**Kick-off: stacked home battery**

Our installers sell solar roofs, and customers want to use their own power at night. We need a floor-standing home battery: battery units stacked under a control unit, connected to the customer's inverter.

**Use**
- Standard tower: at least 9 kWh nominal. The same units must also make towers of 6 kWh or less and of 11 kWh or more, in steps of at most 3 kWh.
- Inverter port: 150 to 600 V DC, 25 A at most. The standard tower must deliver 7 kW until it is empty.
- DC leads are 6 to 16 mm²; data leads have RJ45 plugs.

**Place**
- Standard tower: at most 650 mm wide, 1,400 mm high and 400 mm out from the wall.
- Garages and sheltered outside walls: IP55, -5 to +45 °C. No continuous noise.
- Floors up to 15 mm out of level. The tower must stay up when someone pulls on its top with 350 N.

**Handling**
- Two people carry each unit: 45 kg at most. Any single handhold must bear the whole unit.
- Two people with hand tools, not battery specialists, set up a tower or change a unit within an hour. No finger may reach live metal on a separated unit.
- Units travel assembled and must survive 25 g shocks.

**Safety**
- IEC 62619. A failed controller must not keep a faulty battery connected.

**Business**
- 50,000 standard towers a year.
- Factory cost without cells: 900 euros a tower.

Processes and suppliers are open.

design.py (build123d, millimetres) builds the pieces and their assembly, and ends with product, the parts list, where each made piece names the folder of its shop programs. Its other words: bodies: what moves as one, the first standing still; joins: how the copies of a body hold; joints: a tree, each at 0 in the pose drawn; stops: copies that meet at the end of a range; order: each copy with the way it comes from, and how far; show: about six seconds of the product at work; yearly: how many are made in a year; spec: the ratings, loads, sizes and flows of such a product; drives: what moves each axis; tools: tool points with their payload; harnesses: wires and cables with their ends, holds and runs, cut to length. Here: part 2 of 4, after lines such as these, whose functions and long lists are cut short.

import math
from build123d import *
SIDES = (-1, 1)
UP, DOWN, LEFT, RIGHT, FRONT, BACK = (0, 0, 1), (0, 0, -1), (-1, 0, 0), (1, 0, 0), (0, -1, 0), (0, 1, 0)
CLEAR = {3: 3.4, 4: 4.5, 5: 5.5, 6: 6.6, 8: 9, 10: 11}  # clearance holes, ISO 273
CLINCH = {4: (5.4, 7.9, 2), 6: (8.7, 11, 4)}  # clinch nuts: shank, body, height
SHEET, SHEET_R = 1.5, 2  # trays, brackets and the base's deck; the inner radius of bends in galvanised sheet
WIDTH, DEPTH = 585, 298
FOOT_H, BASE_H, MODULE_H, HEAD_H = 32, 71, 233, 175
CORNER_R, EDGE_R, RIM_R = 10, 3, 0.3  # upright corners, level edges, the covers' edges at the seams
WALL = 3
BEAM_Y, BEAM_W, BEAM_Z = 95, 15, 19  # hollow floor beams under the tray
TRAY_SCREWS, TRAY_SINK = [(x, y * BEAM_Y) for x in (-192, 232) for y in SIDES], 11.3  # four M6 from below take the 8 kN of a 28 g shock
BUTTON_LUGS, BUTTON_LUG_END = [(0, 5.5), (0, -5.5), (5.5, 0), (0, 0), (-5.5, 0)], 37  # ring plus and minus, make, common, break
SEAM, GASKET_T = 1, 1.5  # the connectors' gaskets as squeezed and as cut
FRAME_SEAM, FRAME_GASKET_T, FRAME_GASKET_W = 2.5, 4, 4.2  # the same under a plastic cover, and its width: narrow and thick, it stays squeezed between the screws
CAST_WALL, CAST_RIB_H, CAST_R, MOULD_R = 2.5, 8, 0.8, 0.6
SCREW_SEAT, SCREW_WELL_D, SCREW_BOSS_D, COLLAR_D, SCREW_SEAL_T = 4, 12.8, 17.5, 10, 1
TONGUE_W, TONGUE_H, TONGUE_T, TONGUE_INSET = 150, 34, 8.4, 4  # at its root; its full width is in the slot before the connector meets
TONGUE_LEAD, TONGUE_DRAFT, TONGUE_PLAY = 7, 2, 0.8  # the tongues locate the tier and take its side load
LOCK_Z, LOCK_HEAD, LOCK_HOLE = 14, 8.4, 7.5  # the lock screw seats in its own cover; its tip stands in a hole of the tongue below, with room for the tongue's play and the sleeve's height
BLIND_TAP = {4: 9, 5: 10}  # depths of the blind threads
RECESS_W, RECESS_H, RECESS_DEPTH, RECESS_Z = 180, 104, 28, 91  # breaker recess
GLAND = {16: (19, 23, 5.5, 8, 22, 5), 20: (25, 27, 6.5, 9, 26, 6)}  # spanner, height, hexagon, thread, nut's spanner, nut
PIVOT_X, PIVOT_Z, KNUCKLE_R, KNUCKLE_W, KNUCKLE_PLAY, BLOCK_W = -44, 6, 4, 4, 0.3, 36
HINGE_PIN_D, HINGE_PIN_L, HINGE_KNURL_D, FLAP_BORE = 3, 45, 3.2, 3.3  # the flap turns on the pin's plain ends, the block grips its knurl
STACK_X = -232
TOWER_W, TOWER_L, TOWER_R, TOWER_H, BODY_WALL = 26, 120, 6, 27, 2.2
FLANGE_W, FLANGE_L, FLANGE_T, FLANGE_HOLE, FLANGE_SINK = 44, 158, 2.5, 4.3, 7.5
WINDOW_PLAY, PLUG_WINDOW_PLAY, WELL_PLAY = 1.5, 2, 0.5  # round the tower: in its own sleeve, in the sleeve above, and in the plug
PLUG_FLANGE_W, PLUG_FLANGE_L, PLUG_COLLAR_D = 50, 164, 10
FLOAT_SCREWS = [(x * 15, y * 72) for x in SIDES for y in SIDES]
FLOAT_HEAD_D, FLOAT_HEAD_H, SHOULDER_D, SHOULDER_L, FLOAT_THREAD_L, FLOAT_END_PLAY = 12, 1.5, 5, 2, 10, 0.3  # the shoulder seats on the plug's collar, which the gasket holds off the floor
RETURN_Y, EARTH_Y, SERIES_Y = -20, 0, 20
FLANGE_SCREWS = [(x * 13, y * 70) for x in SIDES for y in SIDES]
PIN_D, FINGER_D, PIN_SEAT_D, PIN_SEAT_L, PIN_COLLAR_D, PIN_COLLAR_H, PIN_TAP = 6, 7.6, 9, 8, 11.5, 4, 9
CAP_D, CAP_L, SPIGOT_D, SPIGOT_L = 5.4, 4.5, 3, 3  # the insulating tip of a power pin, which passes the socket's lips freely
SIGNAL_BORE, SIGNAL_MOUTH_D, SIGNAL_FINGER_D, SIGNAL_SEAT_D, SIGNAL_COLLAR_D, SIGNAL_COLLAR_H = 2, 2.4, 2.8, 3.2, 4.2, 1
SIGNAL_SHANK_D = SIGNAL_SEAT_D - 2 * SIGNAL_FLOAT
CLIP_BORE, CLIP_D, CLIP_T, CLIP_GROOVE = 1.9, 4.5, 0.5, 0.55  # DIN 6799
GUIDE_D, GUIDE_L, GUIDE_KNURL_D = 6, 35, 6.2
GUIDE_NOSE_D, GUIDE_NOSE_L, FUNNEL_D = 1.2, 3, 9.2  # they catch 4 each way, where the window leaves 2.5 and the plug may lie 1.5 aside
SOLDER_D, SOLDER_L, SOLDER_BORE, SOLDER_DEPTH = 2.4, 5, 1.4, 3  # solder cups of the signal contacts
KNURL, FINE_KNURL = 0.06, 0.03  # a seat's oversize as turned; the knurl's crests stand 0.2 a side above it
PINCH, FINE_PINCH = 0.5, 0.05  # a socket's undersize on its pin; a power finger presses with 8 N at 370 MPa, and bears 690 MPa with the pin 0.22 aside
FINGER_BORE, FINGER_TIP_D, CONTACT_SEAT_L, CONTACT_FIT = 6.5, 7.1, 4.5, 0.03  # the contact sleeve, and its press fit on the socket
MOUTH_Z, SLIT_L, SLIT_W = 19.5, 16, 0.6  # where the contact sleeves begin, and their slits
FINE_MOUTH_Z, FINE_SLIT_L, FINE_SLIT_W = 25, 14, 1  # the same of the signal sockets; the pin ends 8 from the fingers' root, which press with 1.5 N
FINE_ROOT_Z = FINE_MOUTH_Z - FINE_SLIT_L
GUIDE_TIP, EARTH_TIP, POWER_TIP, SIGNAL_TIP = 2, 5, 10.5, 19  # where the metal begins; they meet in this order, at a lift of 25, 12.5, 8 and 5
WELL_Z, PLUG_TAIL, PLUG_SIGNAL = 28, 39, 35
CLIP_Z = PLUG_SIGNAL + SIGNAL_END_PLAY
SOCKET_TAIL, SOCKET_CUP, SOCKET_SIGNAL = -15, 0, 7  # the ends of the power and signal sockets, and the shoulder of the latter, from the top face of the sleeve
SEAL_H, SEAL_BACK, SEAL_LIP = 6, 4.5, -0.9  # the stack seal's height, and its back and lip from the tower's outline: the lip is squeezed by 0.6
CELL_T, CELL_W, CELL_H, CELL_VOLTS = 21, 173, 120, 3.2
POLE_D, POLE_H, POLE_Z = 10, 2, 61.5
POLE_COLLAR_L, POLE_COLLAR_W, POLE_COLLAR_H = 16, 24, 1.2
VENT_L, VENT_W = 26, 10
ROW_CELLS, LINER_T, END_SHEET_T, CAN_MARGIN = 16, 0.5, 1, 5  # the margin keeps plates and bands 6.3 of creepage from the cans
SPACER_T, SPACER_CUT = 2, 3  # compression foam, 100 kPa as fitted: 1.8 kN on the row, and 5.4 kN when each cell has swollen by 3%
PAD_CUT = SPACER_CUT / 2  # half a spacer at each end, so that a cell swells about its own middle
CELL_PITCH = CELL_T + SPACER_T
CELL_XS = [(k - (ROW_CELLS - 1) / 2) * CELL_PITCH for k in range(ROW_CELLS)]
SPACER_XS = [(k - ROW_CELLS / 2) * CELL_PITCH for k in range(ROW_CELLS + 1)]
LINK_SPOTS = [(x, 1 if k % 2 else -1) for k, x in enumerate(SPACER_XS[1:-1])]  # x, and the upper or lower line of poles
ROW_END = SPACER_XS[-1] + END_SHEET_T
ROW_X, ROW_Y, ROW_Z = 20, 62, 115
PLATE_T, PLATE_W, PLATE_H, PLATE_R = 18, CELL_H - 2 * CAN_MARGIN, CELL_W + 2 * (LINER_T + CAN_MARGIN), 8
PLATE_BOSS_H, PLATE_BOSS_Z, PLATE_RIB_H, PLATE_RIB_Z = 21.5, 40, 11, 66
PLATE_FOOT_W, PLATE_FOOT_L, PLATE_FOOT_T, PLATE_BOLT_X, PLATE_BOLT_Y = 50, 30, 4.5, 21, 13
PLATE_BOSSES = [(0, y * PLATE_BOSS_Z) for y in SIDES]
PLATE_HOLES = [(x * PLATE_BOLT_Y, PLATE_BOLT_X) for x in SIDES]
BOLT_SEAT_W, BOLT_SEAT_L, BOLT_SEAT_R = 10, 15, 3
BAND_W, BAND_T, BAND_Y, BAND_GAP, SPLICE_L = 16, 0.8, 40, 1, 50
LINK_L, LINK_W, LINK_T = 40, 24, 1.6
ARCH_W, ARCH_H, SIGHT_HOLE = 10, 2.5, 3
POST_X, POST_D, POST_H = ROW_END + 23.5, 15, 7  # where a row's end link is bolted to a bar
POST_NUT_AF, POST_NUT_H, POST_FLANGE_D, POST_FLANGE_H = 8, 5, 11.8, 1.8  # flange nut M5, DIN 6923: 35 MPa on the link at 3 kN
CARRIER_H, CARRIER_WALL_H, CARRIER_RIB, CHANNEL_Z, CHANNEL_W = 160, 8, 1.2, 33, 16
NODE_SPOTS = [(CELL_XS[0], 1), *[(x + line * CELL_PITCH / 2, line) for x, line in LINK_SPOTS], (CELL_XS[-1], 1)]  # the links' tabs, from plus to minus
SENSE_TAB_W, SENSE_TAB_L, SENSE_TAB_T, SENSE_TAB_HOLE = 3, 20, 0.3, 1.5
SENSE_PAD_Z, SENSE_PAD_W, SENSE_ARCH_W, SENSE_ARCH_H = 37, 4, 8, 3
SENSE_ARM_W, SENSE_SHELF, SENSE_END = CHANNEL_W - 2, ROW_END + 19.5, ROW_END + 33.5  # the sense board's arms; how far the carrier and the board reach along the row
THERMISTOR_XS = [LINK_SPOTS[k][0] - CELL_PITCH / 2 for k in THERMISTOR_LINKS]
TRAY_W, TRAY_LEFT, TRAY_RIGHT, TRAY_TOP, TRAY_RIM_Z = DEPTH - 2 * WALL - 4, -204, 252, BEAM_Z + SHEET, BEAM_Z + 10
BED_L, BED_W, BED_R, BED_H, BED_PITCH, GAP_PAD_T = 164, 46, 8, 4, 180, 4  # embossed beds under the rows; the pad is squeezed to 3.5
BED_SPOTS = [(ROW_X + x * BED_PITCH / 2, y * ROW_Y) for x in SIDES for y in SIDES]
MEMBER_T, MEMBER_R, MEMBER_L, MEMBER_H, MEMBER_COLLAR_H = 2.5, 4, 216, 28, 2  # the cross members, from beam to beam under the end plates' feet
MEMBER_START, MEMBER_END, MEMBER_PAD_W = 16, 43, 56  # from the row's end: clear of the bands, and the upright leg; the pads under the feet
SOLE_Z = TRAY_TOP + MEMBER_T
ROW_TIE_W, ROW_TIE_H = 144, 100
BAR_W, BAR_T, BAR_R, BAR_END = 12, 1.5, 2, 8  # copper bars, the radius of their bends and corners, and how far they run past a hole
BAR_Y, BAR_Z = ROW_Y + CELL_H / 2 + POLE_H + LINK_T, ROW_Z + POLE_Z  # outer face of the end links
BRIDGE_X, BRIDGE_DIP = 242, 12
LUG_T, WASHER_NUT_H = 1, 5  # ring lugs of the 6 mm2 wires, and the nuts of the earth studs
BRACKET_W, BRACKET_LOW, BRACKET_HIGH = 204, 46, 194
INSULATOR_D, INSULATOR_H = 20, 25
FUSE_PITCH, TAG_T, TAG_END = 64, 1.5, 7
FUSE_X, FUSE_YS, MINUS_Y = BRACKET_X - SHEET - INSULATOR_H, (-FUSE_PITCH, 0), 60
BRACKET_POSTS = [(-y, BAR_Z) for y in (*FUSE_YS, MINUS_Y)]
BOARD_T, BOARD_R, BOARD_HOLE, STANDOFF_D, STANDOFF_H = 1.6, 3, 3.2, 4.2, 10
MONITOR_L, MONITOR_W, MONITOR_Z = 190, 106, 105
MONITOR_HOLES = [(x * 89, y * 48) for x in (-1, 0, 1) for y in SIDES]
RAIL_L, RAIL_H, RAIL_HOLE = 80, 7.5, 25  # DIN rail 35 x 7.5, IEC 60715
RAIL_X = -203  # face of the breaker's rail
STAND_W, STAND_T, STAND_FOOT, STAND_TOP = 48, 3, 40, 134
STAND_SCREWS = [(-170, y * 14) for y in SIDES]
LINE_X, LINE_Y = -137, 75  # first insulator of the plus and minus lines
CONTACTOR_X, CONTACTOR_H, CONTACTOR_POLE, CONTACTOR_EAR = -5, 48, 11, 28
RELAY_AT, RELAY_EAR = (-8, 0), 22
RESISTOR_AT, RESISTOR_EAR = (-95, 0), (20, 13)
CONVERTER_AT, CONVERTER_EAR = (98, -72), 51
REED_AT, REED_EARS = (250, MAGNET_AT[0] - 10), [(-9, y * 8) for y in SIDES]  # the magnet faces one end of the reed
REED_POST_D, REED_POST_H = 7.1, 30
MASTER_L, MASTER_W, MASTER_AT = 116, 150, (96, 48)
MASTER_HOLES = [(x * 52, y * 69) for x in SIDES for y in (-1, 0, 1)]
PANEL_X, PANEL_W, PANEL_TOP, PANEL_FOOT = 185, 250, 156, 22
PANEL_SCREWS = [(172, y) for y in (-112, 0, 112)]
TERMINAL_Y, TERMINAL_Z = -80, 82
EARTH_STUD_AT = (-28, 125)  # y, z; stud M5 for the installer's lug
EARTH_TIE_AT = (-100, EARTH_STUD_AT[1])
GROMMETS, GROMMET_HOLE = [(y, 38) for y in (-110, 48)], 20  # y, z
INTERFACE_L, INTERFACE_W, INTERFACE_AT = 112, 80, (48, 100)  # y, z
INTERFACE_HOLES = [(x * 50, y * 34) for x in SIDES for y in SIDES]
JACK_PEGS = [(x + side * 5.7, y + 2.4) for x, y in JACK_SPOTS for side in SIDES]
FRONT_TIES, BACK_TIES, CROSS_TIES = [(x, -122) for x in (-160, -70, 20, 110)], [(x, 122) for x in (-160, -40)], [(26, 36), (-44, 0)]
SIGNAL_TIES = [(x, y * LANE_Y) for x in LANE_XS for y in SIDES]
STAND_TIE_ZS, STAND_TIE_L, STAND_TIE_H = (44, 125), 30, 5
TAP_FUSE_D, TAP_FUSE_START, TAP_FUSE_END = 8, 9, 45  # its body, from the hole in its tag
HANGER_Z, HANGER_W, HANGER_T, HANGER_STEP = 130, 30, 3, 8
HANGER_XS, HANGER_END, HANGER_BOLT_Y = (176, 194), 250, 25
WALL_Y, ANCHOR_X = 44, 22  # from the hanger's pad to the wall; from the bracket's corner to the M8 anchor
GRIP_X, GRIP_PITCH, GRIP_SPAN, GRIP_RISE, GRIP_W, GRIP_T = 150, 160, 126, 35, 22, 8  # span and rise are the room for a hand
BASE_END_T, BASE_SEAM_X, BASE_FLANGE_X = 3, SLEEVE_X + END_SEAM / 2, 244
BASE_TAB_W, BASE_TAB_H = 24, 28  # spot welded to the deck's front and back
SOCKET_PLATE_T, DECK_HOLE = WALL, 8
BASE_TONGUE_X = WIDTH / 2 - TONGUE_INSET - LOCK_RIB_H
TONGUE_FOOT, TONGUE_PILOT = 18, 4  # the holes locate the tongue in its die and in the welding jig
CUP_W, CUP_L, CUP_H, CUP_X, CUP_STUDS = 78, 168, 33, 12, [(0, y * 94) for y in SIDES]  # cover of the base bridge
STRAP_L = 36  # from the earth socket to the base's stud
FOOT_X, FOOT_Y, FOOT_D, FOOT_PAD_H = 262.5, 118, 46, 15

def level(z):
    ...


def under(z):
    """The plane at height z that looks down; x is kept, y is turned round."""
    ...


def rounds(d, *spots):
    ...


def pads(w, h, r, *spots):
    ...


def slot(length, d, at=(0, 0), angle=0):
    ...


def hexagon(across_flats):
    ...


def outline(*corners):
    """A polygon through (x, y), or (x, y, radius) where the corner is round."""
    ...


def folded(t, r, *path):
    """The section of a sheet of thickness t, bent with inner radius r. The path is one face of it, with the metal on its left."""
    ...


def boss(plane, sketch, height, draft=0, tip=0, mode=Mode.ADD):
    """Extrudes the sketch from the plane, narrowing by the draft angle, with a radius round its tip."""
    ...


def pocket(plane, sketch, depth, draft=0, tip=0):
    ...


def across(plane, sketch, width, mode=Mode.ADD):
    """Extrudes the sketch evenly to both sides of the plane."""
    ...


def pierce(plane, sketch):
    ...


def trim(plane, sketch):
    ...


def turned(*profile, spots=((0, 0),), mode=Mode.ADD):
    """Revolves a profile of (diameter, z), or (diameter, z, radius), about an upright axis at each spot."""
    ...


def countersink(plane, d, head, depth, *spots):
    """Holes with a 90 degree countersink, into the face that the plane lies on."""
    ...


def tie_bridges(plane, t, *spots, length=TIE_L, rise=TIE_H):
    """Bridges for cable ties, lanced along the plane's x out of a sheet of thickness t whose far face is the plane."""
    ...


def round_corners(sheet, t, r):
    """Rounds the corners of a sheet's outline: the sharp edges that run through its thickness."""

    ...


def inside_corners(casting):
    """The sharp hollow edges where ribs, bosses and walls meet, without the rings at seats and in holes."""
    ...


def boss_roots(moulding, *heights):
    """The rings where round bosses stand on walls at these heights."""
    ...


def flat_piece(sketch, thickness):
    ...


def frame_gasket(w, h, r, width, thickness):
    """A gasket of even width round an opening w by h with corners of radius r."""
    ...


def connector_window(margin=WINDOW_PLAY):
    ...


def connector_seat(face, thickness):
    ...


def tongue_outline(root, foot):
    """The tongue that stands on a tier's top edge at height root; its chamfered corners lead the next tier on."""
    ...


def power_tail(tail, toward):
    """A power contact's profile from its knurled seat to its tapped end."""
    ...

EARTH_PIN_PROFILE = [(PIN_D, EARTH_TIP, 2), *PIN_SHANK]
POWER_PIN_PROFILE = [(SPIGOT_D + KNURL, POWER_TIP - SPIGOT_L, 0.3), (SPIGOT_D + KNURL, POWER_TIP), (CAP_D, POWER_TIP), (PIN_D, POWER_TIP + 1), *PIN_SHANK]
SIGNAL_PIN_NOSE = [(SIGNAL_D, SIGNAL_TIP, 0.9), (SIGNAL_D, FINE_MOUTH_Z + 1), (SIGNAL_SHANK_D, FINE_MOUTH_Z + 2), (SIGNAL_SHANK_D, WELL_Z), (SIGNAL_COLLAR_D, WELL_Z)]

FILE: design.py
SIGNAL_PIN_TAIL = [(SIGNAL_COLLAR_D, WELL_Z + SIGNAL_COLLAR_H), (SIGNAL_SHANK_D, WELL_Z + SIGNAL_COLLAR_H), (SIGNAL_SHANK_D, PLUG_SIGNAL + SOLDER_L)]
SOCKET_SEAT_Z = SOCKET_TAIL + PIN_COLLAR_H + PIN_SEAT_L
CONTACT_ROOT_Z = SOCKET_SEAT_Z + 1
POWER_SOCKET_NOSE = [(FINGER_BORE + CONTACT_FIT, CONTACT_ROOT_Z + CONTACT_SEAT_L, 0.5), (FINGER_BORE + CONTACT_FIT, CONTACT_ROOT_Z), (FINGER_D, CONTACT_ROOT_Z)]
POWER_SOCKET_PROFILE = [*POWER_SOCKET_NOSE, (PIN_SEAT_D + KNURL, SOCKET_SEAT_Z), *power_tail(SOCKET_TAIL, -1)]
CONTACT_SLEEVE_PROFILE = [(FINGER_TIP_D, MOUTH_Z), (FINGER_D, MOUTH_Z - 3), (FINGER_D, CONTACT_ROOT_Z)]
CONTACT_SLEEVE_BORE = [(PIN_D + 0.2, MOUTH_Z), (PIN_D - PINCH, MOUTH_Z - 1), (PIN_D - PINCH, MOUTH_Z - 2), (FINGER_BORE, MOUTH_Z - 3.5), (FINGER_BORE, CONTACT_ROOT_Z)]
SIGNAL_SOCKET_TAIL = [(SIGNAL_COLLAR_D + FINE_KNURL, SOCKET_SIGNAL), (SOLDER_D, SOCKET_SIGNAL), (SOLDER_D, SOCKET_CUP)]
SIGNAL_SOCKET_PROFILE = [(SIGNAL_FINGER_D, FINE_MOUTH_Z), (SIGNAL_FINGER_D, FINE_ROOT_Z), (SIGNAL_COLLAR_D + FINE_KNURL, FINE_ROOT_Z - 0.7), *SIGNAL_SOCKET_TAIL]


def make_power_socket():
    """A knurled seat, with a spigot for the contact sleeve in front and a thread for the lug behind."""
    with BuildPart() as socket:
        turned((0, POWER_SOCKET_PROFILE[0][1]), *POWER_SOCKET_PROFILE, (0, SOCKET_TAIL))
        pocket(level(SOCKET_TAIL), rounds(5), PIN_TAP)  # tapped M5
    return socket.part


def make_contact_sleeve():
    """Four spring fingers on a ring, as made: their lips close under the pin's size."""
    with BuildPart() as sleeve:
        turned(*CONTACT_SLEEVE_PROFILE, *CONTACT_SLEEVE_BORE[::-1])
        pocket(under(MOUTH_Z), pads(10, SLIT_W, 0) + pads(SLIT_W, 10, 0), SLIT_L)
    return sleeve.part


def contact_pin(profile):
    with BuildPart() as pin:
        turned((0, profile[0][1]), *profile, (0, PLUG_TAIL))
        pocket(under(PLUG_TAIL), rounds(5), PIN_TAP)  # tapped M5
    return pin.part


def make_power_pin():
    return contact_pin(POWER_PIN_PROFILE)


def make_earth_pin():
    return contact_pin(EARTH_PIN_PROFILE)


def make_pin_cap():
    """Keeps a finger off the end of a live pin; z = 0 lies on the pin's shoulder."""
    with BuildPart() as cap:
        boss(Plane.XY, rounds(CAP_D), CAP_L, 1, 1.5)
        pocket(Plane.XY, rounds(SPIGOT_D), SPIGOT_L + 0.3, tip=0.3)
    return cap.part


def make_signal_socket():
    """Two long spring fingers, reamed a little under the pin; the shoulder under its seat takes the mating force."""
    with BuildPart() as socket:
        turned((0, FINE_MOUTH_Z), *SIGNAL_SOCKET_PROFILE, (0, SOCKET_CUP))
        countersink(level(FINE_MOUTH_Z), SIGNAL_BORE, SIGNAL_MOUTH_D, FINE_SLIT_L, (0, 0))
        pocket(under(FINE_MOUTH_Z), pads(4, FINE_SLIT_W, 0), FINE_SLIT_L)
        pocket(level(SOCKET_CUP), rounds(SOLDER_BORE), SOLDER_DEPTH)
    return socket.part


def make_signal_pin():
    """Floats in the plug between its collar, which takes the mating force, and a clip."""
    with BuildPart() as pin:
        turned((0, SIGNAL_TIP), *SIGNAL_PIN_NOSE, *SIGNAL_PIN_TAIL, (0, PLUG_SIGNAL + SOLDER_L))
        pocket(level(CLIP_Z), rounds(CLIP_D) - rounds(CLIP_BORE), CLIP_GROOVE)
        pocket(under(PLUG_SIGNAL + SOLDER_L), rounds(SOLDER_BORE), SOLDER_DEPTH)
    return pin.part


def make_connector_gasket():
    return flat_piece(pads(FLANGE_W, FLANGE_L, 6) - connector_window(WINDOW_PLAY + 2) - rounds(8.2, *FLANGE_SCREWS), GASKET_T)


def make_plug_gasket():
    """Stuck to the plug; its other face has a slip film, and slides on the floor with about 70 N."""
    return flat_piece(pads(PLUG_FLANGE_W, PLUG_FLANGE_L, 6) - connector_window(SEAL_BACK + 0.3) - rounds(PLUG_COLLAR_D + 1, *FLOAT_SCREWS), GASKET_T)


def make_stack_seal():
    """Lies between the plug's rebate and the sleeve's floor. Its lip bears on the tower's sides, so that it seals whatever the gap between the tiers."""
    half = SEAL_H / 2
    flank = [(WINDOW_PLAY, half - 0.8, 0.5), (WINDOW_PLAY, half), (SEAL_BACK - 0.1, half, MOULD_R)]
    section = outline((SEAL_LIP - 0.2, 0, 0.5), *flank, (SEAL_BACK, 0), *[(x, -z, *radius) for x, z, *radius in reversed(flank)])
    with BuildPart() as seal:
        sweep(Plane.XZ * Pos(TOWER_W / 2, 0) * section, connector_window(0).wire())
    return seal.part


# ---------------------------------------------------------------- Cell row


def make_cell():
    """Stands on z = 0, with its poles in their insulating collars along y, the vent between them, and the filling plug on the minus side."""
    poles = [(0, y * POLE_Z) for y in SIDES]
    with BuildPart() as cell:
        boss(Plane.XY, pads(CELL_T, CELL_W, 2), CELL_H)
        boss(level(CELL_H), pads(POLE_COLLAR_L, POLE_COLLAR_W, 0, *poles), POLE_COLLAR_H)
        boss(level(CELL_H), rounds(POLE_D, *poles), POLE_H)
        pocket(under(CELL_H), slot(VENT_L, VENT_W, angle=90) + rounds(7, (0, POLE_Z / 2)), 1)
    return cell.part


def cell_pad(thickness):
    """Keeps the row under pressure, and takes up the scatter and the swelling of the cells beside it."""
    return flat_piece(pads(CELL_H - 2 * CAN_MARGIN, CELL_W - 2 * CAN_MARGIN, 2), thickness)


def make_cell_spacer():
    return cell_pad(SPACER_CUT)


def make_end_pad():
    return cell_pad(PAD_CUT)


def make_end_insulator():
    """Stands out past the earthed end plate at the sides, and past the cell above and below."""
    return flat_piece(pads(CELL_H - 0.4, CELL_W + 2 * CAN_MARGIN, 2), END_SHEET_T)


def make_row_liner():
    """Insulates the cans from the bands."""
    return flat_piece(pads(2 * SPACER_XS[-1] - 0.4, CELL_H - 2, 2), LINER_T)


def make_row_barrier():
    """Stands between the cans of the two rows."""
    return flat_piece(pads(2 * ROW_END, CELL_W + 2 * CAN_MARGIN, 2), LINER_T)


def end_plate_casting():
    """x across the row, y up, z away from the cells. Two round-shouldered ribs carry each band; the foot lies between the bands."""
    sole, half = SOLE_Z - ROW_Z, PLATE_H / 2
    with BuildPart() as plate:
        boss(Plane.XY, pads(PLATE_W, PLATE_H, 3), WALL)
        boss(Plane.XY, pads(5.5, PLATE_H + 2, 0, *[(side * BAND_Y + x * 5.5, 0) for side in SIDES for x in SIDES]), PLATE_T, 2)  # 97 MPa at the end of the cells' life
        boss(Plane.XY, pads(3.6, PLATE_H + 2, 0), PLATE_RIB_H + 2, 2)
        boss(Plane.XY, pads(PLATE_W - 3, 3.4, 0, *[(0, y) for y in (-PLATE_RIB_Z, -PLATE_BOSS_Z, 0, PLATE_BOSS_Z, PLATE_RIB_Z)]), PLATE_RIB_H, 2)
        trim(Plane.YZ, outline((-half, 0), (half, 0), (half, PLATE_T, PLATE_R), (-half, PLATE_T, PLATE_R)))
        boss(Plane.XY, pads(10, 10, 2.2, *PLATE_BOSSES), PLATE_BOSS_H, 2)
        with BuildPart():
            boss(Plane.XY, pads(PLATE_FOOT_W, 2 * PLATE_FOOT_T + 2.2, 0, (0, sole)), PLATE_FOOT_L, 2)
            boss(Plane.XY, pads(3.6, 60, 0, *[(x * (PLATE_FOOT_W - 3.6) / 2, sole) for x in (-1, 0, 1)]), PLATE_FOOT_L, 2)
            trim(Plane.YZ, outline((sole, 0), (-PLATE_RIB_Z, 0), (-PLATE_RIB_Z, PLATE_RIB_H - 4), (sole + PLATE_FOOT_T + 2, PLATE_FOOT_L), (sole, PLATE_FOOT_L)))
        fillet([edge for edge in inside_corners(plate) if edge.center().Z > WALL - 1], CAST_R)
        pocket(Plane.XY, rounds(5.5, *PLATE_BOSSES), 7.5, 4, 1)
    return plate.part


def make_end_plate():
    seat = SOLE_Z - ROW_Z + PLATE_FOOT_T
    with BuildPart() as plate:
        add(end_plate_casting())
        pocket(under(PLATE_BOSS_H), rounds(4, *PLATE_BOSSES), BLIND_TAP[4])
        for x, _ in PLATE_HOLES:  # milled seats for the bolts' heads
            pocket(under(PLATE_FOOT_L), slot(BOLT_SEAT_W + 2 * BOLT_SEAT_R, 2 * BOLT_SEAT_R, (x, -seat - BOLT_SEAT_R)), BOLT_SEAT_L)
        pocket(Plane.XZ.offset(-seat), rounds(CLEAR[6], *PLATE_HOLES), PLATE_FOOT_T)
    return plate.part


def make_row_band():
    """A loop of strip whose ends meet on top, under the splice; 105 MPa at the end of the cells' life."""
    length = 2 * (ROW_END + PLATE_T)
    with BuildPart() as band:
        across(Plane.XZ, pads(length + 2 * BAND_T, PLATE_H + 2 * BAND_T, PLATE_R + BAND_T) - pads(length, PLATE_H, PLATE_R), BAND_W)
        pocket(Plane.XY, pads(BAND_GAP, 2 * BAND_W, 0), PLATE_H)
    return band.part


def make_band_splice():
    """Closes a band, with four spot welds on each of its ends."""
    return flat_piece(pads(BAND_W, SPLICE_L, 2), BAND_T)


def make_link_carrier():
    """Lies on the cells' lids: a bay for each link, two channels for the sense board's arms, open vents, and at each end a shelf and a pocket that keeps a nut from turning."""
    length, rim, depth = 2 * ROW_END + 3, CARRIER_H / 2 - 3, CARRIER_WALL_H - POLE_H
    inner, outer = CHANNEL_Z - CHANNEL_W / 2, CHANNEL_Z + CHANNEL_W / 2
    posts = [(x * POST_X, -POLE_Z) for x in SIDES]
    links, tabs = LINK_SPOTS + [(x * SPACER_XS[-1], 1) for x in SIDES], NODE_SPOTS + [(x, 1) for x in THERMISTOR_XS]
    bays = pads(2 * CELL_PITCH - CARRIER_RIB, rim - outer - CARRIER_RIB, 2, *[(x, -line * (rim + outer) / 2) for x, line in links])
    lanes = pads(length + 4, CHANNEL_W - CARRIER_RIB, 0, *[(0, y * CHANNEL_Z) for y in SIDES]) + pads(length + 4, 2 * inner - CARRIER_RIB, 0)
    gaps = pads(10, 4, 0, *[(x, -line * outer) for x, line in tabs])
    collars = pads(POLE_COLLAR_L + 2, POLE_COLLAR_W + 0.6, 0, *[(x, y * POLE_Z) for x in CELL_XS for y in SIDES])
    vents = pads(VENT_W + 3, VENT_L + 6, 0, *[(x, 0) for x in CELL_XS])
    with BuildPart() as carrier:
        boss(Plane.XY, pads(length, CARRIER_H, 3) + pads(2 * SENSE_SHELF, 2 * outer + 12, 3) + pads(2 * POST_X + 18, CARRIER_H - 2 * POLE_Z, 3, (0, POLE_Z)), POLE_H)
        boss(level(POLE_H), pads(length - 3, 2 * rim + CARRIER_RIB + 0.4, 3), depth, 1)
        boss(under(0), rounds(POST_D, *posts), POST_H, 3, 2)
        fillet(inside_corners(carrier) + boss_roots(carrier, 0), MOULD_R)
        for hollows in (lanes, bays, gaps):
            pocket(under(CARRIER_WALL_H), hollows, depth, 1, MOULD_R)
        pocket(under(POLE_H), rounds(POST_FLANGE_D + 0.4, *posts), POST_FLANGE_H)
        for post in posts:
            pocket(under(POLE_H), Pos(*post) * hexagon(POST_NUT_AF + 0.4), POST_H, 1)
        pierce(Plane.XY, collars + vents)
    return carrier.part


def make_carrier_lid():
    vents = pads(4 * CELL_PITCH - 8, 34, 3, *[(x, 0) for x in SPACER_XS[2::4]])
    return flat_piece(pads(2 * ROW_END, CARRIER_H, 3) - vents, LINER_T)


def sense_board(toward):
    """Two arms in the carrier's channels, level with the links and clear of the vents; the web at the monitor's end carries the socket."""
    tip, inner, outer = -CELL_XS[-1] - 10, CHANNEL_Z - SENSE_ARM_W / 2, CHANNEL_Z + SENSE_ARM_W / 2
    arm = [(ROW_END + 2, inner), (tip, inner), (tip, outer), (SENSE_END, outer)]
    return flat_piece(outline(*[(toward * x, side * y, BOARD_R) for side in SIDES for x, y in arm[::-side]]), BOARD_T)


def make_front_sense_board():
    return sense_board(-1)


def make_back_sense_board():
    return sense_board(1)


def arched_strip(t, width, start, end, span, rise):
    """A strip along x with an arch across it at x = 0."""
    across(Plane.XZ, folded(t, max(t, 1), (start, 0), (-span / 2, 0), (0, rise), (span / 2, 0), (end, 0)), width)
    trim(Plane.XY, pads(end - start, width, width / 8, ((start + end) / 2, 0)))


def make_sense_tab():
    """From a pad of the sense board to a link, with an arch that lets the cell move; nickel plated at the pierced end, so that it takes solder."""
    half = SENSE_TAB_L / 2
    with BuildPart() as tab:
        arched_strip(SENSE_TAB_T, SENSE_TAB_W, -half, half, SENSE_ARCH_W, SENSE_ARCH_H)
        pierce(Plane.XY, rounds(SENSE_TAB_HOLE, (SENSE_PAD_W / 2 - half, 0)))
    return tab.part


def make_cell_link():
    """The arch gives as the cells swell; the holes show the welder where the poles lie."""
    with BuildPart() as link:
        arched_strip(LINK_T, LINK_W, -LINK_L / 2, LINK_L / 2, ARCH_W, ARCH_H)
        pierce(Plane.XY, rounds(SIGHT_HOLE, *[(x * CELL_PITCH / 2, 0) for x in SIDES]))
    return link.part


def make_end_link():
    """From a row's last pole to its post, where the nickel-plated lap is clamped between a bar and a steel flange nut."""
    post = POST_X - SPACER_XS[-1]
    with BuildPart() as link:
        arched_strip(LINK_T, LINK_W, -LINK_L / 2, post + BAR_END, ARCH_W, ARCH_H)
        pierce(Plane.XY, rounds(SIGHT_HOLE, (-CELL_PITCH / 2, 0)) + rounds(CLEAR[5], (post, 0)))
    return link.part


# ---------------------------------------------------------------- Copper bars, those of the rows each at its place in the tier


def make_row_bridge():
    """Joins the two rows round their right end."""
    post = ROW_X + POST_X
    with BuildPart() as bar:
        across(level(BAR_Z), folded(BAR_T, BAR_R, (post - BAR_END, BAR_Y), (BRIDGE_X, BAR_Y), (BRIDGE_X, -BAR_Y), (post - BAR_END, -BAR_Y)), BAR_W)
        round_corners(bar, BAR_T, BAR_R)
        pierce(Plane.XZ, rounds(CLEAR[5], (post, BAR_Z)))
    return bar.part


def row_lead(side, x, y):
    """From the left post of the front (-1) or back (1) row round the corner to the insulator at y, with its lap on the plane x."""
    post = ROW_X - POST_X
    path = [(x, y - side * BAR_END), (x, side * BAR_Y), (post + BAR_END, side * BAR_Y)]
    with BuildPart() as bar:
        across(level(BAR_Z), folded(BAR_T, BAR_R, *path[::side]), BAR_W)
        round_corners(bar, BAR_T, BAR_R)
        pierce(Plane.XZ, rounds(CLEAR[5], (post, BAR_Z)))
        pierce(Plane.YZ, rounds(CLEAR[5], (y, BAR_Z)))
    return bar.part


def make_fuse_lead():
    """The front row's plus; it lies on the fuse's tag."""
    return row_lead(-1, FUSE_X - TAG_T, FUSE_YS[0])


def make_negative_lead():
    """The back row's minus."""
    return row_lead(1, FUSE_X, MINUS_Y)


def make_base_bridge():
    """Closes the foot of the string, and dips under the earth socket on its way."""
    shoulder, end = 10.7, SERIES_Y + BAR_END
    with BuildPart() as bar:
        across(Plane.YZ, folded(BAR_T, BAR_R, (end, 0), (shoulder, 0), (shoulder, -BRIDGE_DIP), (-shoulder, -BRIDGE_DIP), (-shoulder, 0), (-end, 0)), BAR_W)
        round_corners(bar, BAR_T, BAR_R)
        pierce(Plane.XY, rounds(CLEAR[5], (0, RETURN_Y), (0, SERIES_Y)))
    return bar.part


def stepped_bar(length, step_at, rise):
    """A bar with a hole at x = 0 and one at x = length, whose underside rises on the way."""
    with BuildPart() as bar:
        across(Plane.XZ, folded(BAR_T, BAR_R, (-BAR_END, 0), (step_at, 0), (step_at, rise), (length + BAR_END, rise)), BAR_W)
        round_corners(bar, BAR_T, BAR_R)
        pierce(Plane.XY, rounds(CLEAR[5], (0, 0), (length, 0)))
    return bar.part


def make_earth_strap():
    """In the base, from the earth socket up to the stud in the socket plate."""
    return stepped_bar(STRAP_L, FLANGE_W / 2 + 2 * BAR_T, -SOCKET_TAIL - SOCKET_PLATE_T)


def make_contactor_bar():
    """From the main fuse or the shunt to its contactor."""
    return stepped_bar(CONTACTOR_X - CONTACTOR_POLE - LINE_X - FUSE_PITCH, 18, CONTACTOR_H - INSULATOR_H - TAG_T)


# ---------------------------------------------------------------- Trays, brackets and boards

PLATE_BOLTS = [(ROW_X + end * (ROW_END + PLATE_BOLT_X), row * ROW_Y + y * PLATE_BOLT_Y) for row in SIDES for end in SIDES for y in SIDES]
BRACKET_SCREWS = [(y * ROW_Y, ROW_Z + z * PLATE_BOSS_Z) for y in SIDES for z in SIDES]
MEMBER_HOLES, MEMBER_COLLARS = ([(x - ROW_X, y) for x, y in spots if x > ROW_X] for spots in (PLATE_BOLTS, TRAY_SCREWS))
LINE_POSTS = [(LINE_X + x, y * LINE_Y) for y in SIDES for x in (0, FUSE_PITCH)]
UNIT_SCREWS = [
    *[(CONTACTOR_X + x * CONTACTOR_EAR, y * LINE_Y) for y in SIDES for x in SIDES],
    *[(RELAY_AT[0] + x * RELAY_EAR, RELAY_AT[1]) for x in SIDES],
    *[(RESISTOR_AT[0] + side * RESISTOR_EAR[0], RESISTOR_AT[1] + side * RESISTOR_EAR[1]) for side in SIDES],
    *[(CONVERTER_AT[0] + x * CONVERTER_EAR, CONVERTER_AT[1]) for x in SIDES],
]
TRAY_NUTS = STAND_SCREWS + UNIT_SCREWS + PANEL_SCREWS


def about(middle, spots):
    return [(middle[0] + x, middle[1] + y) for x, y in spots]


def tray_pan(tray):
    """A shallow channel that slides in on the beams and is screwed down to them."""
    half = TRAY_W / 2
    boss(Plane.YZ.offset(TRAY_LEFT), folded(SHEET, SHEET_R, (-half, TRAY_RIM_Z), (-half, BEAM_Z), (half, BEAM_Z), (half, TRAY_RIM_Z)), TRAY_RIGHT - TRAY_LEFT)
    round_corners(tray, SHEET, 2)
    pierce(Plane.XY, rounds(CLINCH[6][0], *TRAY_SCREWS))


def make_module_tray():
    """Each row lies on two embossed beds between its bands."""
    beds = pads(BED_L + 2 * BED_H, BED_W + 2 * BED_H, BED_R + BED_H, *BED_SPOTS)
    with BuildPart() as tray:
        tray_pan(tray)
        boss(level(TRAY_TOP), beds, BED_H, 45)
        pocket(level(BEAM_Z), beds, BED_H, 45)
        pierce(Plane.XY, rounds(CLINCH[6][0], *PLATE_BOLTS))
    return tray.part


def make_cross_member():
    """An angle under the feet of both rows, which lies over both beams and takes the tray screws in drawn collars; x counts from the rows' middle."""
    start, end = ROW_END + MEMBER_START, ROW_END + MEMBER_END
    pad = [(start, -MEMBER_PAD_W / 2), (ROW_END, -MEMBER_PAD_W / 2), (ROW_END, MEMBER_PAD_W / 2), (start, MEMBER_PAD_W / 2)]
    edge = [(start, -MEMBER_L / 2), *[(x, row * ROW_Y + y) for row in SIDES for x, y in pad], (start, MEMBER_L / 2)]
    with BuildPart() as member:
        across(Plane.XZ, folded(MEMBER_T, MEMBER_R, (ROW_END, 0), (end, 0), (end, MEMBER_H)), MEMBER_L)
        trim(Plane.XY, outline(*edge, (end, MEMBER_L / 2), (end, -MEMBER_L / 2)))
        round_corners(member, MEMBER_T, 3)
        pierce(Plane.XY, rounds(CLEAR[6], *MEMBER_HOLES))
        boss(level(MEMBER_T), rounds(6 + MEMBER_T, *MEMBER_COLLARS), MEMBER_COLLAR_H)
        pierce(Plane.XY, rounds(6, *MEMBER_COLLARS))  # tapped M6
    return member.part


def make_row_tie():
    """Ties the right end plates together, as the monitor bracket does the left ones."""
    return flat_piece(pads(ROW_TIE_W, ROW_TIE_H, 5, (0, ROW_Z)) - rounds(CLEAR[4], *BRACKET_SCREWS), SHEET)


def make_gap_pad():
    """Filled silicone: it bears a row's cells and leads their heat into the tray."""
    return flat_piece(pads(BED_PITCH + BED_L - 2, BED_W - 2, BED_R - 1), GAP_PAD_T)

def make_head_tray():
    with BuildPart() as tray:
        tray_pan(tray)
        pierce(Plane.XY, rounds(CLINCH[4][0], *TRAY_NUTS))
        pierce(Plane.XY, rounds(REED_POST_D, *about(REED_AT, REED_EARS)))
        pierce(Plane.XY, rounds(CLEAR[5], *LINE_POSTS))
        pierce(Plane.XY, rounds(STANDOFF_D, *about(MASTER_AT, MASTER_HOLES)))
        tie_bridges(level(BEAM_Z), SHEET, *FRONT_TIES, *BACK_TIES, *SIGNAL_TIES)
        tie_bridges(level(BEAM_Z).rotated((0, 0, 90)), SHEET, *[(y, -x) for x, y in CROSS_TIES])
    return tray.part


def make_monitor_bracket():
    """Ties the two rows together and carries the monitor board, the fuse and the minus post; x across the tier, y up, z away from the rows."""
    with BuildPart() as bracket:
        across(Plane.YZ, folded(SHEET, SHEET_R, (BRACKET_LOW, 10), (BRACKET_LOW, 0), (BRACKET_HIGH, 0), (BRACKET_HIGH, 10)), BRACKET_W)
        round_corners(bracket, SHEET, 3)
        pierce(Plane.XY, rounds(CLEAR[4], *BRACKET_SCREWS))
        pierce(Plane.XY, rounds(CLEAR[5], *BRACKET_POSTS))
        pierce(Plane.XY, rounds(STANDOFF_D, *about((0, MONITOR_Z), MONITOR_HOLES)))
    return bracket.part


def make_breaker_stand():
    face = RAIL_X + RAIL_H
    with BuildPart() as stand:
        across(Plane.XZ, folded(STAND_T, 4, (face, STAND_TOP), (face, TRAY_TOP), (face + STAND_FOOT, TRAY_TOP)), STAND_W)
        round_corners(stand, STAND_T, 4)
        pierce(Plane.XY, rounds(CLEAR[4], *STAND_SCREWS))
        pierce(Plane.YZ, rounds(CLINCH[4][0], *[(0, RECESS_Z + z * RAIL_HOLE) for z in SIDES]))
        tie_bridges(Plane.YZ.offset(face), STAND_T, *[(0, z) for z in STAND_TIE_ZS], length=STAND_TIE_L, rise=STAND_TIE_H)
    return stand.part


def make_connection_panel():
    """Carries what the installer connects to, and shuts off the live room behind it."""
    with BuildPart() as panel:
        across(Plane.XZ, folded(SHEET, SHEET_R, (PANEL_X - PANEL_FOOT, TRAY_TOP), (PANEL_X + SHEET, TRAY_TOP), (PANEL_X + SHEET, PANEL_TOP)), PANEL_W)
        round_corners(panel, SHEET, 6)
        pierce(Plane.XY, rounds(CLEAR[4], *PANEL_SCREWS))
        pierce(Plane.YZ, rounds(CLINCH[4][0], *[(TERMINAL_Y + y * RAIL_HOLE, TERMINAL_Z) for y in SIDES]))
        pierce(Plane.YZ, rounds(STANDOFF_D, *about(INTERFACE_AT, INTERFACE_HOLES)))
        pierce(Plane.YZ, rounds(GROMMET_HOLE, *GROMMETS))
        pierce(Plane.YZ, rounds(5, EARTH_STUD_AT))
        tie_bridges(Plane.YZ.offset(PANEL_X), SHEET, EARTH_TIE_AT)
    return panel.part


def make_monitor_board():
    return flat_piece(pads(MONITOR_L, MONITOR_W, BOARD_R) - rounds(BOARD_HOLE, *MONITOR_HOLES), BOARD_T)


def make_master_board():
    return flat_piece(pads(MASTER_L, MASTER_W, BOARD_R) - rounds(BOARD_HOLE, *MASTER_HOLES), BOARD_T)


def make_interface_board():
    return flat_piece(pads(INTERFACE_L, INTERFACE_W, BOARD_R) - rounds(BOARD_HOLE, *INTERFACE_HOLES, *JACK_PEGS), BOARD_T)


# ---------------------------------------------------------------- Base and wall restraint


def make_base_deck():
    """Top, front and back of the base; z = 0 is the base's lower edge."""
    half, lip = DEPTH / 2, 14
    with BuildPart() as deck:
        across(Plane.YZ, folded(SHEET, SHEET, (half - lip, 0), (half, 0), (half, BASE_H), (-half, BASE_H), (-half, 0), (lip - half, 0)), 2 * BASE_SEAM_X)
        boss(under(BASE_H), pads(WIDTH - 2 * BASE_END_T, DEPTH - 2 * BASE_END_T, CORNER_R - BASE_END_T), SHEET)
        pierce(Plane.XY, Pos(STACK_X, 0) * (connector_window() + rounds(DECK_HOLE, *FLANGE_SCREWS)))
        pierce(Plane.XY, pads(WIDTH - 2 * BASE_TONGUE_X + 4 * BASE_END_T, TONGUE_W + 0.4, 0, *[(x * WIDTH / 2, 0) for x in SIDES]))
    return deck.part


def make_base_end():
    """The right end wall with its two round corners, and a flange for the feet whose tabs lead their load into the deck's walls."""
    x, y, neck = WIDTH / 2, DEPTH / 2, DEPTH - 2 * CORNER_R - 2 * BASE_END_T - 6
    tab_y = y - SHEET
    with BuildPart() as end:
        boss(Plane.XY, folded(BASE_END_T, CORNER_R - BASE_END_T, (BASE_SEAM_X, -y), (x, -y), (x, y), (BASE_SEAM_X, y)), BASE_H)
        pierce(Plane.YZ, pads(neck + 2 * BASE_END_T, 2 * (SHEET + 2 * BASE_END_T + 1), 1))  # bend reliefs
        across(Plane.XZ, folded(BASE_END_T, BASE_END_T, (BASE_FLANGE_X, SHEET), (x, SHEET), (x, BASE_H / 2)), neck)
        boss(Plane.YZ.offset(BASE_FLANGE_X), folded(BASE_END_T, BASE_END_T, (-tab_y, BASE_TAB_H), (-tab_y, SHEET), (tab_y, SHEET), (tab_y, BASE_TAB_H)), BASE_TAB_W)
        pierce(Plane.XY, rounds(CLEAR[10], *[(FOOT_X, side * FOOT_Y) for side in SIDES]))
    return end.part


def make_base_tongue():
    """An angle under the deck whose leg stands up through it, leaning like the cast tongues; z = 0 is the deck's top."""
    slope, low = math.tan(math.radians(TONGUE_DRAFT)), -SHEET - BASE_END_T
    leg = Plane((BASE_TONGUE_X, 0, 0), x_dir=BACK, z_dir=(1, 0, slope))
    x, high = leg.origin.X, TONGUE_H + 1
    with BuildPart() as tongue:
        across(Plane.XZ, folded(BASE_END_T, BASE_END_T, (x - TONGUE_FOOT, low), (x - low * slope, low), (x - high * slope, high)), TONGUE_W + 2)
        trim(leg, tongue_outline(0, 10))
        round_corners(tongue, BASE_END_T, 2)
        pierce(leg, rounds(LOCK_HOLE, (0, LOCK_Z)) + rounds(TONGUE_PILOT, *[(side * TONGUE_W / 3, LOCK_Z) for side in SIDES]))
    return tongue.part


def make_socket_plate():
    """A doubler under the deck, thick enough for the socket's countersunk screws."""
    with BuildPart() as plate:
        boss(under(0), pads(CUP_W + 16, CUP_L + 40, 6, (CUP_X, 0)), SOCKET_PLATE_T)
        connector_seat(Plane.XY, SOCKET_PLATE_T)
        pierce(Plane.XY, rounds(4, *about((CUP_X, 0), CUP_STUDS)) + rounds(5, (STRAP_L, EARTH_Y)))
    return plate.part


def make_bridge_cover():
    """A cup over the live bridge and the earth strap under the base."""
    with BuildPart() as cup:
        boss(Plane.XY, pads(CUP_W + 14, CUP_L + 38, 8), FLANGE_T, 1)
        boss(Plane.XY, pads(CUP_W, CUP_L, 9), CUP_H, 1.5, 4)
        fillet(inside_corners(cup), MOULD_R)
        boss(under(0), rounds(8, *CUP_STUDS), FRAME_SEAM, 3)
        pocket(Plane.XY, pads(CUP_W - 2 * BODY_WALL, CUP_L - 2 * BODY_WALL, 9 - BODY_WALL), CUP_H - BODY_WALL, 1.5, 4 - BODY_WALL)
        pierce(Plane.XY, rounds(CLEAR[4], *CUP_STUDS))
    return cup.part


def make_bridge_gasket():
    return frame_gasket(CUP_W - 2, CUP_L - 2, 8, FRAME_GASKET_W, FRAME_GASKET_T)


def make_hanger():
    """The head's half of the wall restraint: a pad, a joggle, and a slotted flange; y = 0 is the pad's face."""
    start, joggle = HANGER_XS[0] - 12, HANGER_XS[1] + 12
    with BuildPart() as hanger:
        across(Plane.XY, folded(HANGER_T, HANGER_T, (start, 0), (joggle, 0), (joggle + HANGER_STEP, HANGER_STEP), (HANGER_END, HANGER_STEP), (HANGER_END, HANGER_BOLT_Y + 10)), HANGER_W)
        round_corners(hanger, HANGER_T, 8)
        pierce(Plane.XZ, rounds(CLEAR[5], *[(x, 0) for x in HANGER_XS]))
        pierce(Plane.YZ, slot(16, CLEAR[6], (HANGER_BOLT_Y, 0), 90))
    return hanger.part


def make_wall_bracket():
    """An angle with a slot for the M6 bolt and one for the M8 wall anchor; x = 0 lies on the hanger."""
    with BuildPart() as bracket:
        across(Plane.XY, folded(HANGER_T, HANGER_T, (ANCHOR_X + 16, WALL_Y), (0, WALL_Y), (0, HANGER_BOLT_Y - 19)), HANGER_W)
        round_corners(bracket, HANGER_T, 8)
        pierce(Plane.YZ, slot(18, CLEAR[6], (HANGER_BOLT_Y - 4, 0)))
        pierce(Plane.XZ, slot(18, CLEAR[8], (ANCHOR_X, 0)))
    return bracket.part


# ---------------------------------------------------------------- Standard parts


def shank(d, length):
    turned((0, 0), (d, 0), (d, 0.12 * d - length), (0.76 * d, -length), (0, -length))


def hex_head(across_flats, z, height):
    corners = 1.16 * across_flats
    with BuildPart(mode=Mode.PRIVATE) as head:
        boss(level(z), hexagon(across_flats), height)
        turned((0, z), (corners, z), (corners, z + height - 0.06 * across_flats), (0.96 * across_flats, z + height), (0, z + height), mode=Mode.INTERSECT)
    add(head.part)


def cross_recess(z, d):
    pocket(under(z), pads(d, 0.22 * d, 0) + pads(0.22 * d, d, 0), 0.45 * d)


def make_cap_screw(d, length):
    """ISO 4762."""
    head, key = {5: (8.5, 4), 6: (10, 5)}[d]
    with BuildPart() as screw:
        turned((0, 0), (head, 0), (head, 0.9 * d), (0.9 * head, d), (0, d))
        pocket(under(d), hexagon(key), 0.55 * d)
        shank(d, length)
    return screw.part


def make_sealing_screw():
    """A cap screw M5 x 16 with a captive bonded washer."""
    with BuildPart() as screw:
        add(Pos(0, 0, SCREW_SEAL_T) * make_cap_screw(5, 16))
        boss(Plane.XY, rounds(COLLAR_D), SCREW_SEAL_T)
    return screw.part


def make_pan_screw(d, length):
    """ISO 7045."""
    head, height = {3: (5.6, 2.4), 4: (8, 3.1)}[d]
    with BuildPart() as screw:
        boss(Plane.XY, rounds(head), height, tip=height / 2)
        cross_recess(height, d)
        shank(d, length)
    return screw.part


def make_countersunk_screw(d, head, length):
    """ISO 7046, or ISO 7050 with a tapping thread."""
    with BuildPart() as screw:
        turned((0, 0), (head, 0), (d, (d - head) / 2), (d, 0.12 * d - length), (0.76 * d, -length), (0, -length))
        cross_recess(0, d)
    return screw.part


def make_float_screw():
    """A low head over a shoulder, and a tapping thread."""
    with BuildPart() as screw:
        boss(Plane.XY, rounds(FLOAT_HEAD_D), FLOAT_HEAD_H, tip=0.5)
        boss(under(0), rounds(SHOULDER_D), SHOULDER_L)
        shank(3.9, SHOULDER_L + FLOAT_THREAD_L)
        cross_recess(FLOAT_HEAD_H, 3.9)
    return screw.part


def make_washer_screw(d, length):
    """A hexagon screw with a cross recess and a captive conical washer, drawn pressed flat."""
    flats, height = {5: (8, 3.5), 6: (10, 4)}[d]
    with BuildPart() as screw:
        boss(Plane.XY, rounds(2 * d), 1)
        hex_head(flats, 1, height)
        cross_recess(1 + height, d)
        shank(d, length - 1)
    return screw.part


def make_nut(d, across_flats, height):
    with BuildPart() as nut:
        hex_head(across_flats, 0, height)
        pierce(Plane.XY, rounds(d))
    return nut.part


def make_washer_nut():
    """M5, with a captive conical washer, drawn pressed flat."""
    with BuildPart() as nut:
        boss(Plane.XY, rounds(10), 1)
        hex_head(8, 1, WASHER_NUT_H - 1)
        pierce(Plane.XY, rounds(5))
    return nut.part


def make_flange_nut():
    with BuildPart() as nut:
        turned((0, 0), (POST_FLANGE_D, 0), (POST_FLANGE_D, 1), (POST_NUT_AF - 0.2, POST_FLANGE_H), (0, POST_FLANGE_H))
        hex_head(POST_NUT_AF, 1, POST_NUT_H - 1)
        pierce(Plane.XY, rounds(5))
    return nut.part


def make_clinch_nut(d):
    neck, body, height = CLINCH[d]
    with BuildPart() as nut:
        turned((d, -0.9), (neck, -0.9), (neck, 0), (body, 0), (body, height), (d, height))
    return nut.part


def make_ring(outside, bore, low, high):
    """A standoff."""
    with BuildPart() as ring:
        turned((bore, low), (outside, low), (outside, high), (bore, high))
    return ring.part


def make_dowel(d, length):
    with BuildPart() as pin:
        extrude(rounds(d), amount=length)
        chamfer(pin.edges().filter_by(GeomType.CIRCLE), min(0.1 * d, length / 15))
    return pin.part


def make_pin_clip():
    """DIN 6799, open toward +x."""
    return flat_piece(rounds(CLIP_D) - rounds(CLIP_BORE) - pads(CLIP_D, 0.85 * CLIP_BORE, 0, (CLIP_D / 2, 0)), CLIP_T)


def make_guide_pin():
    knurl = WELL_Z - GUIDE_TIP
    with BuildPart() as pin:
        turned((0, 0), (GUIDE_NOSE_D, 0), (GUIDE_D, GUIDE_NOSE_L), (GUIDE_D, knurl), (GUIDE_KNURL_D, knurl + 0.5), (GUIDE_KNURL_D, GUIDE_L - 0.6), (GUIDE_D - 0.6, GUIDE_L), (0, GUIDE_L))
    return pin.part


def make_hinge_pin():
    end, knurl = HINGE_PIN_L / 2, BLOCK_W / 2 - 0.5
    half = [(HINGE_KNURL_D, knurl), (HINGE_PIN_D, knurl + 0.5), (HINGE_PIN_D, end - 0.3), (HINGE_PIN_D - 0.6, end), (0, end)]
    with BuildPart() as pin:
        turned(*[(d, -z) for d, z in reversed(half)], *half)
    return pin.part


def make_stud(d, length):
    with BuildPart() as stud:
        turned((0, 0), (d, 0), (d, length - 0.12 * d), (0.76 * d, length), (0, length))
    return stud.part


# ---------------------------------------------------------------- Bought units


def make_foot():
    with BuildPart() as foot:
        turned((0, 0), (FOOT_D, 0, 2), (FOOT_D, FOOT_PAD_H, 4), (20, FOOT_PAD_H + 2), (0, FOOT_PAD_H + 2))
        hex_head(17, FOOT_PAD_H + 2, 6)
        turned((0, FOOT_PAD_H), (10, FOOT_PAD_H), (10, 67), (8, 68), (0, 68))
    return foot.part


def make_grip():
    """A bow handle; z = 0 is the underside of its feet."""
    leg, end = GRIP_SPAN / 2, GRIP_PITCH / 2 + 9
    with BuildPart() as grip:
        across(Plane.XZ, folded(GRIP_T, 3, (-end, 0), (-leg, 0), (-leg, GRIP_RISE), (leg, GRIP_RISE), (leg, 0), (end, 0)), GRIP_W)
        trim(Plane.XY, pads(2 * end, GRIP_W, 8))
        pierce(Plane.XY, rounds(CLEAR[5], *[(x * GRIP_PITCH / 2, 0) for x in SIDES]))
    return grip.part


def make_button_body():
    """22 mm device with a lit ring; its head seats on z = 0."""
    with BuildPart() as body:
        turned((0, -30), (20, -30), (20, -16), (22, -16), (22, 0), (25, 0), (25, 1.4), (23.4, 2.2), (19.4, 2.2), (19.4, 1.9), (17.2, 1.9), (17.2, -3.3), (0, -3.3))
        boss(under(-30), pads(0.5, 2.8, 0, *BUTTON_LUGS), BUTTON_LUG_END - 30)
    return body.part


def make_button():
    with BuildPart() as button:
        boss(level(-0.3), rounds(17), 2.8, tip=0.25)
    return button.part


def make_breather():
    """A membrane vent under a cap, M20 x 1.5."""
    with BuildPart() as vent:
        turned((12, -10), (20, -10), (20, 0), (24, 0), (24, 1), (12, 1))
        hex_head(24, 1, 3)
        boss(level(4), rounds(22), 4, tip=2)
        pocket(level(0), rounds(12), 5.5)
        pocket(level(4), pads(26, 5, 0) + pads(5, 26, 0), 1)
    return vent.part


def make_gland(d):
    """Body, seal and dome nut as one, with the blanking plug that it is delivered with."""
    spanner, height, collar, thread, _, _ = GLAND[d]
    with BuildPart() as gland:
        turned((0, 1 - thread), (d, 1 - thread), (d, 0), (spanner - 0.5, 0), (spanner - 0.5, 1), (d, 1), (d, collar + 2), (0.94 * spanner, collar + 2), (0.94 * spanner, height, 0.18 * spanner), (0, height))
        hex_head(spanner, 1, collar - 1)
        hex_head(spanner, collar + 1, 0.64 * height - collar - 1)
        pocket(under(height), rounds(0.56 * spanner), 2)
        pocket(level(1 - thread), rounds(0.56 * spanner), thread + collar)
    return gland.part


def make_grommet():
    with BuildPart() as grommet:
        turned((15, -2, 1), (25, -2, 1), (25, 0), (GROMMET_HOLE, 0), (GROMMET_HOLE, SHEET), (25, SHEET), (25, SHEET + 2, 1), (15, SHEET + 2, 1))
    return grommet.part


def make_insulator():
    with BuildPart() as post:
        boss(Plane.XY, rounds(0.8 * INSULATOR_D), INSULATOR_H)
        boss(level(0.3 * INSULATOR_H), hexagon(INSULATOR_D - 2), 0.4 * INSULATOR_H)
        for end in (Plane.XY, under(INSULATOR_H)):
            pocket(end, rounds(5), 9)
    return post.part


def bolt_tags():
    boss(Plane.XY, pads(FUSE_PITCH + 2 * TAG_END, BAR_W, 2) - rounds(CLEAR[5], *[(x * FUSE_PITCH / 2, 0) for x in SIDES]), TAG_T)


def make_fuse():
    with BuildPart() as fuse:
        bolt_tags()
        across(Plane.YZ, rounds(17, (0, TAG_T / 2)), 40)
        for side in SIDES:
            across(Plane.YZ.offset(side * 17), rounds(18, (0, TAG_T / 2)), 8)
    return fuse.part


def make_tap_fuse():
    """A fuse in a moulded sleeve, with a ring tag at one end and its lead at the other."""
    with BuildPart() as fuse:
        boss(Plane.XY, rounds(10) + pads(TAP_FUSE_START + 1, 4, 0, ((TAP_FUSE_START + 1) / 2, 0)) - rounds(CLEAR[5]), LUG_T)
        boss(Plane.YZ.offset(TAP_FUSE_START), rounds(TAP_FUSE_D, (0, TAP_FUSE_D / 2)), TAP_FUSE_END - TAP_FUSE_START, tip=2)
    return fuse.part
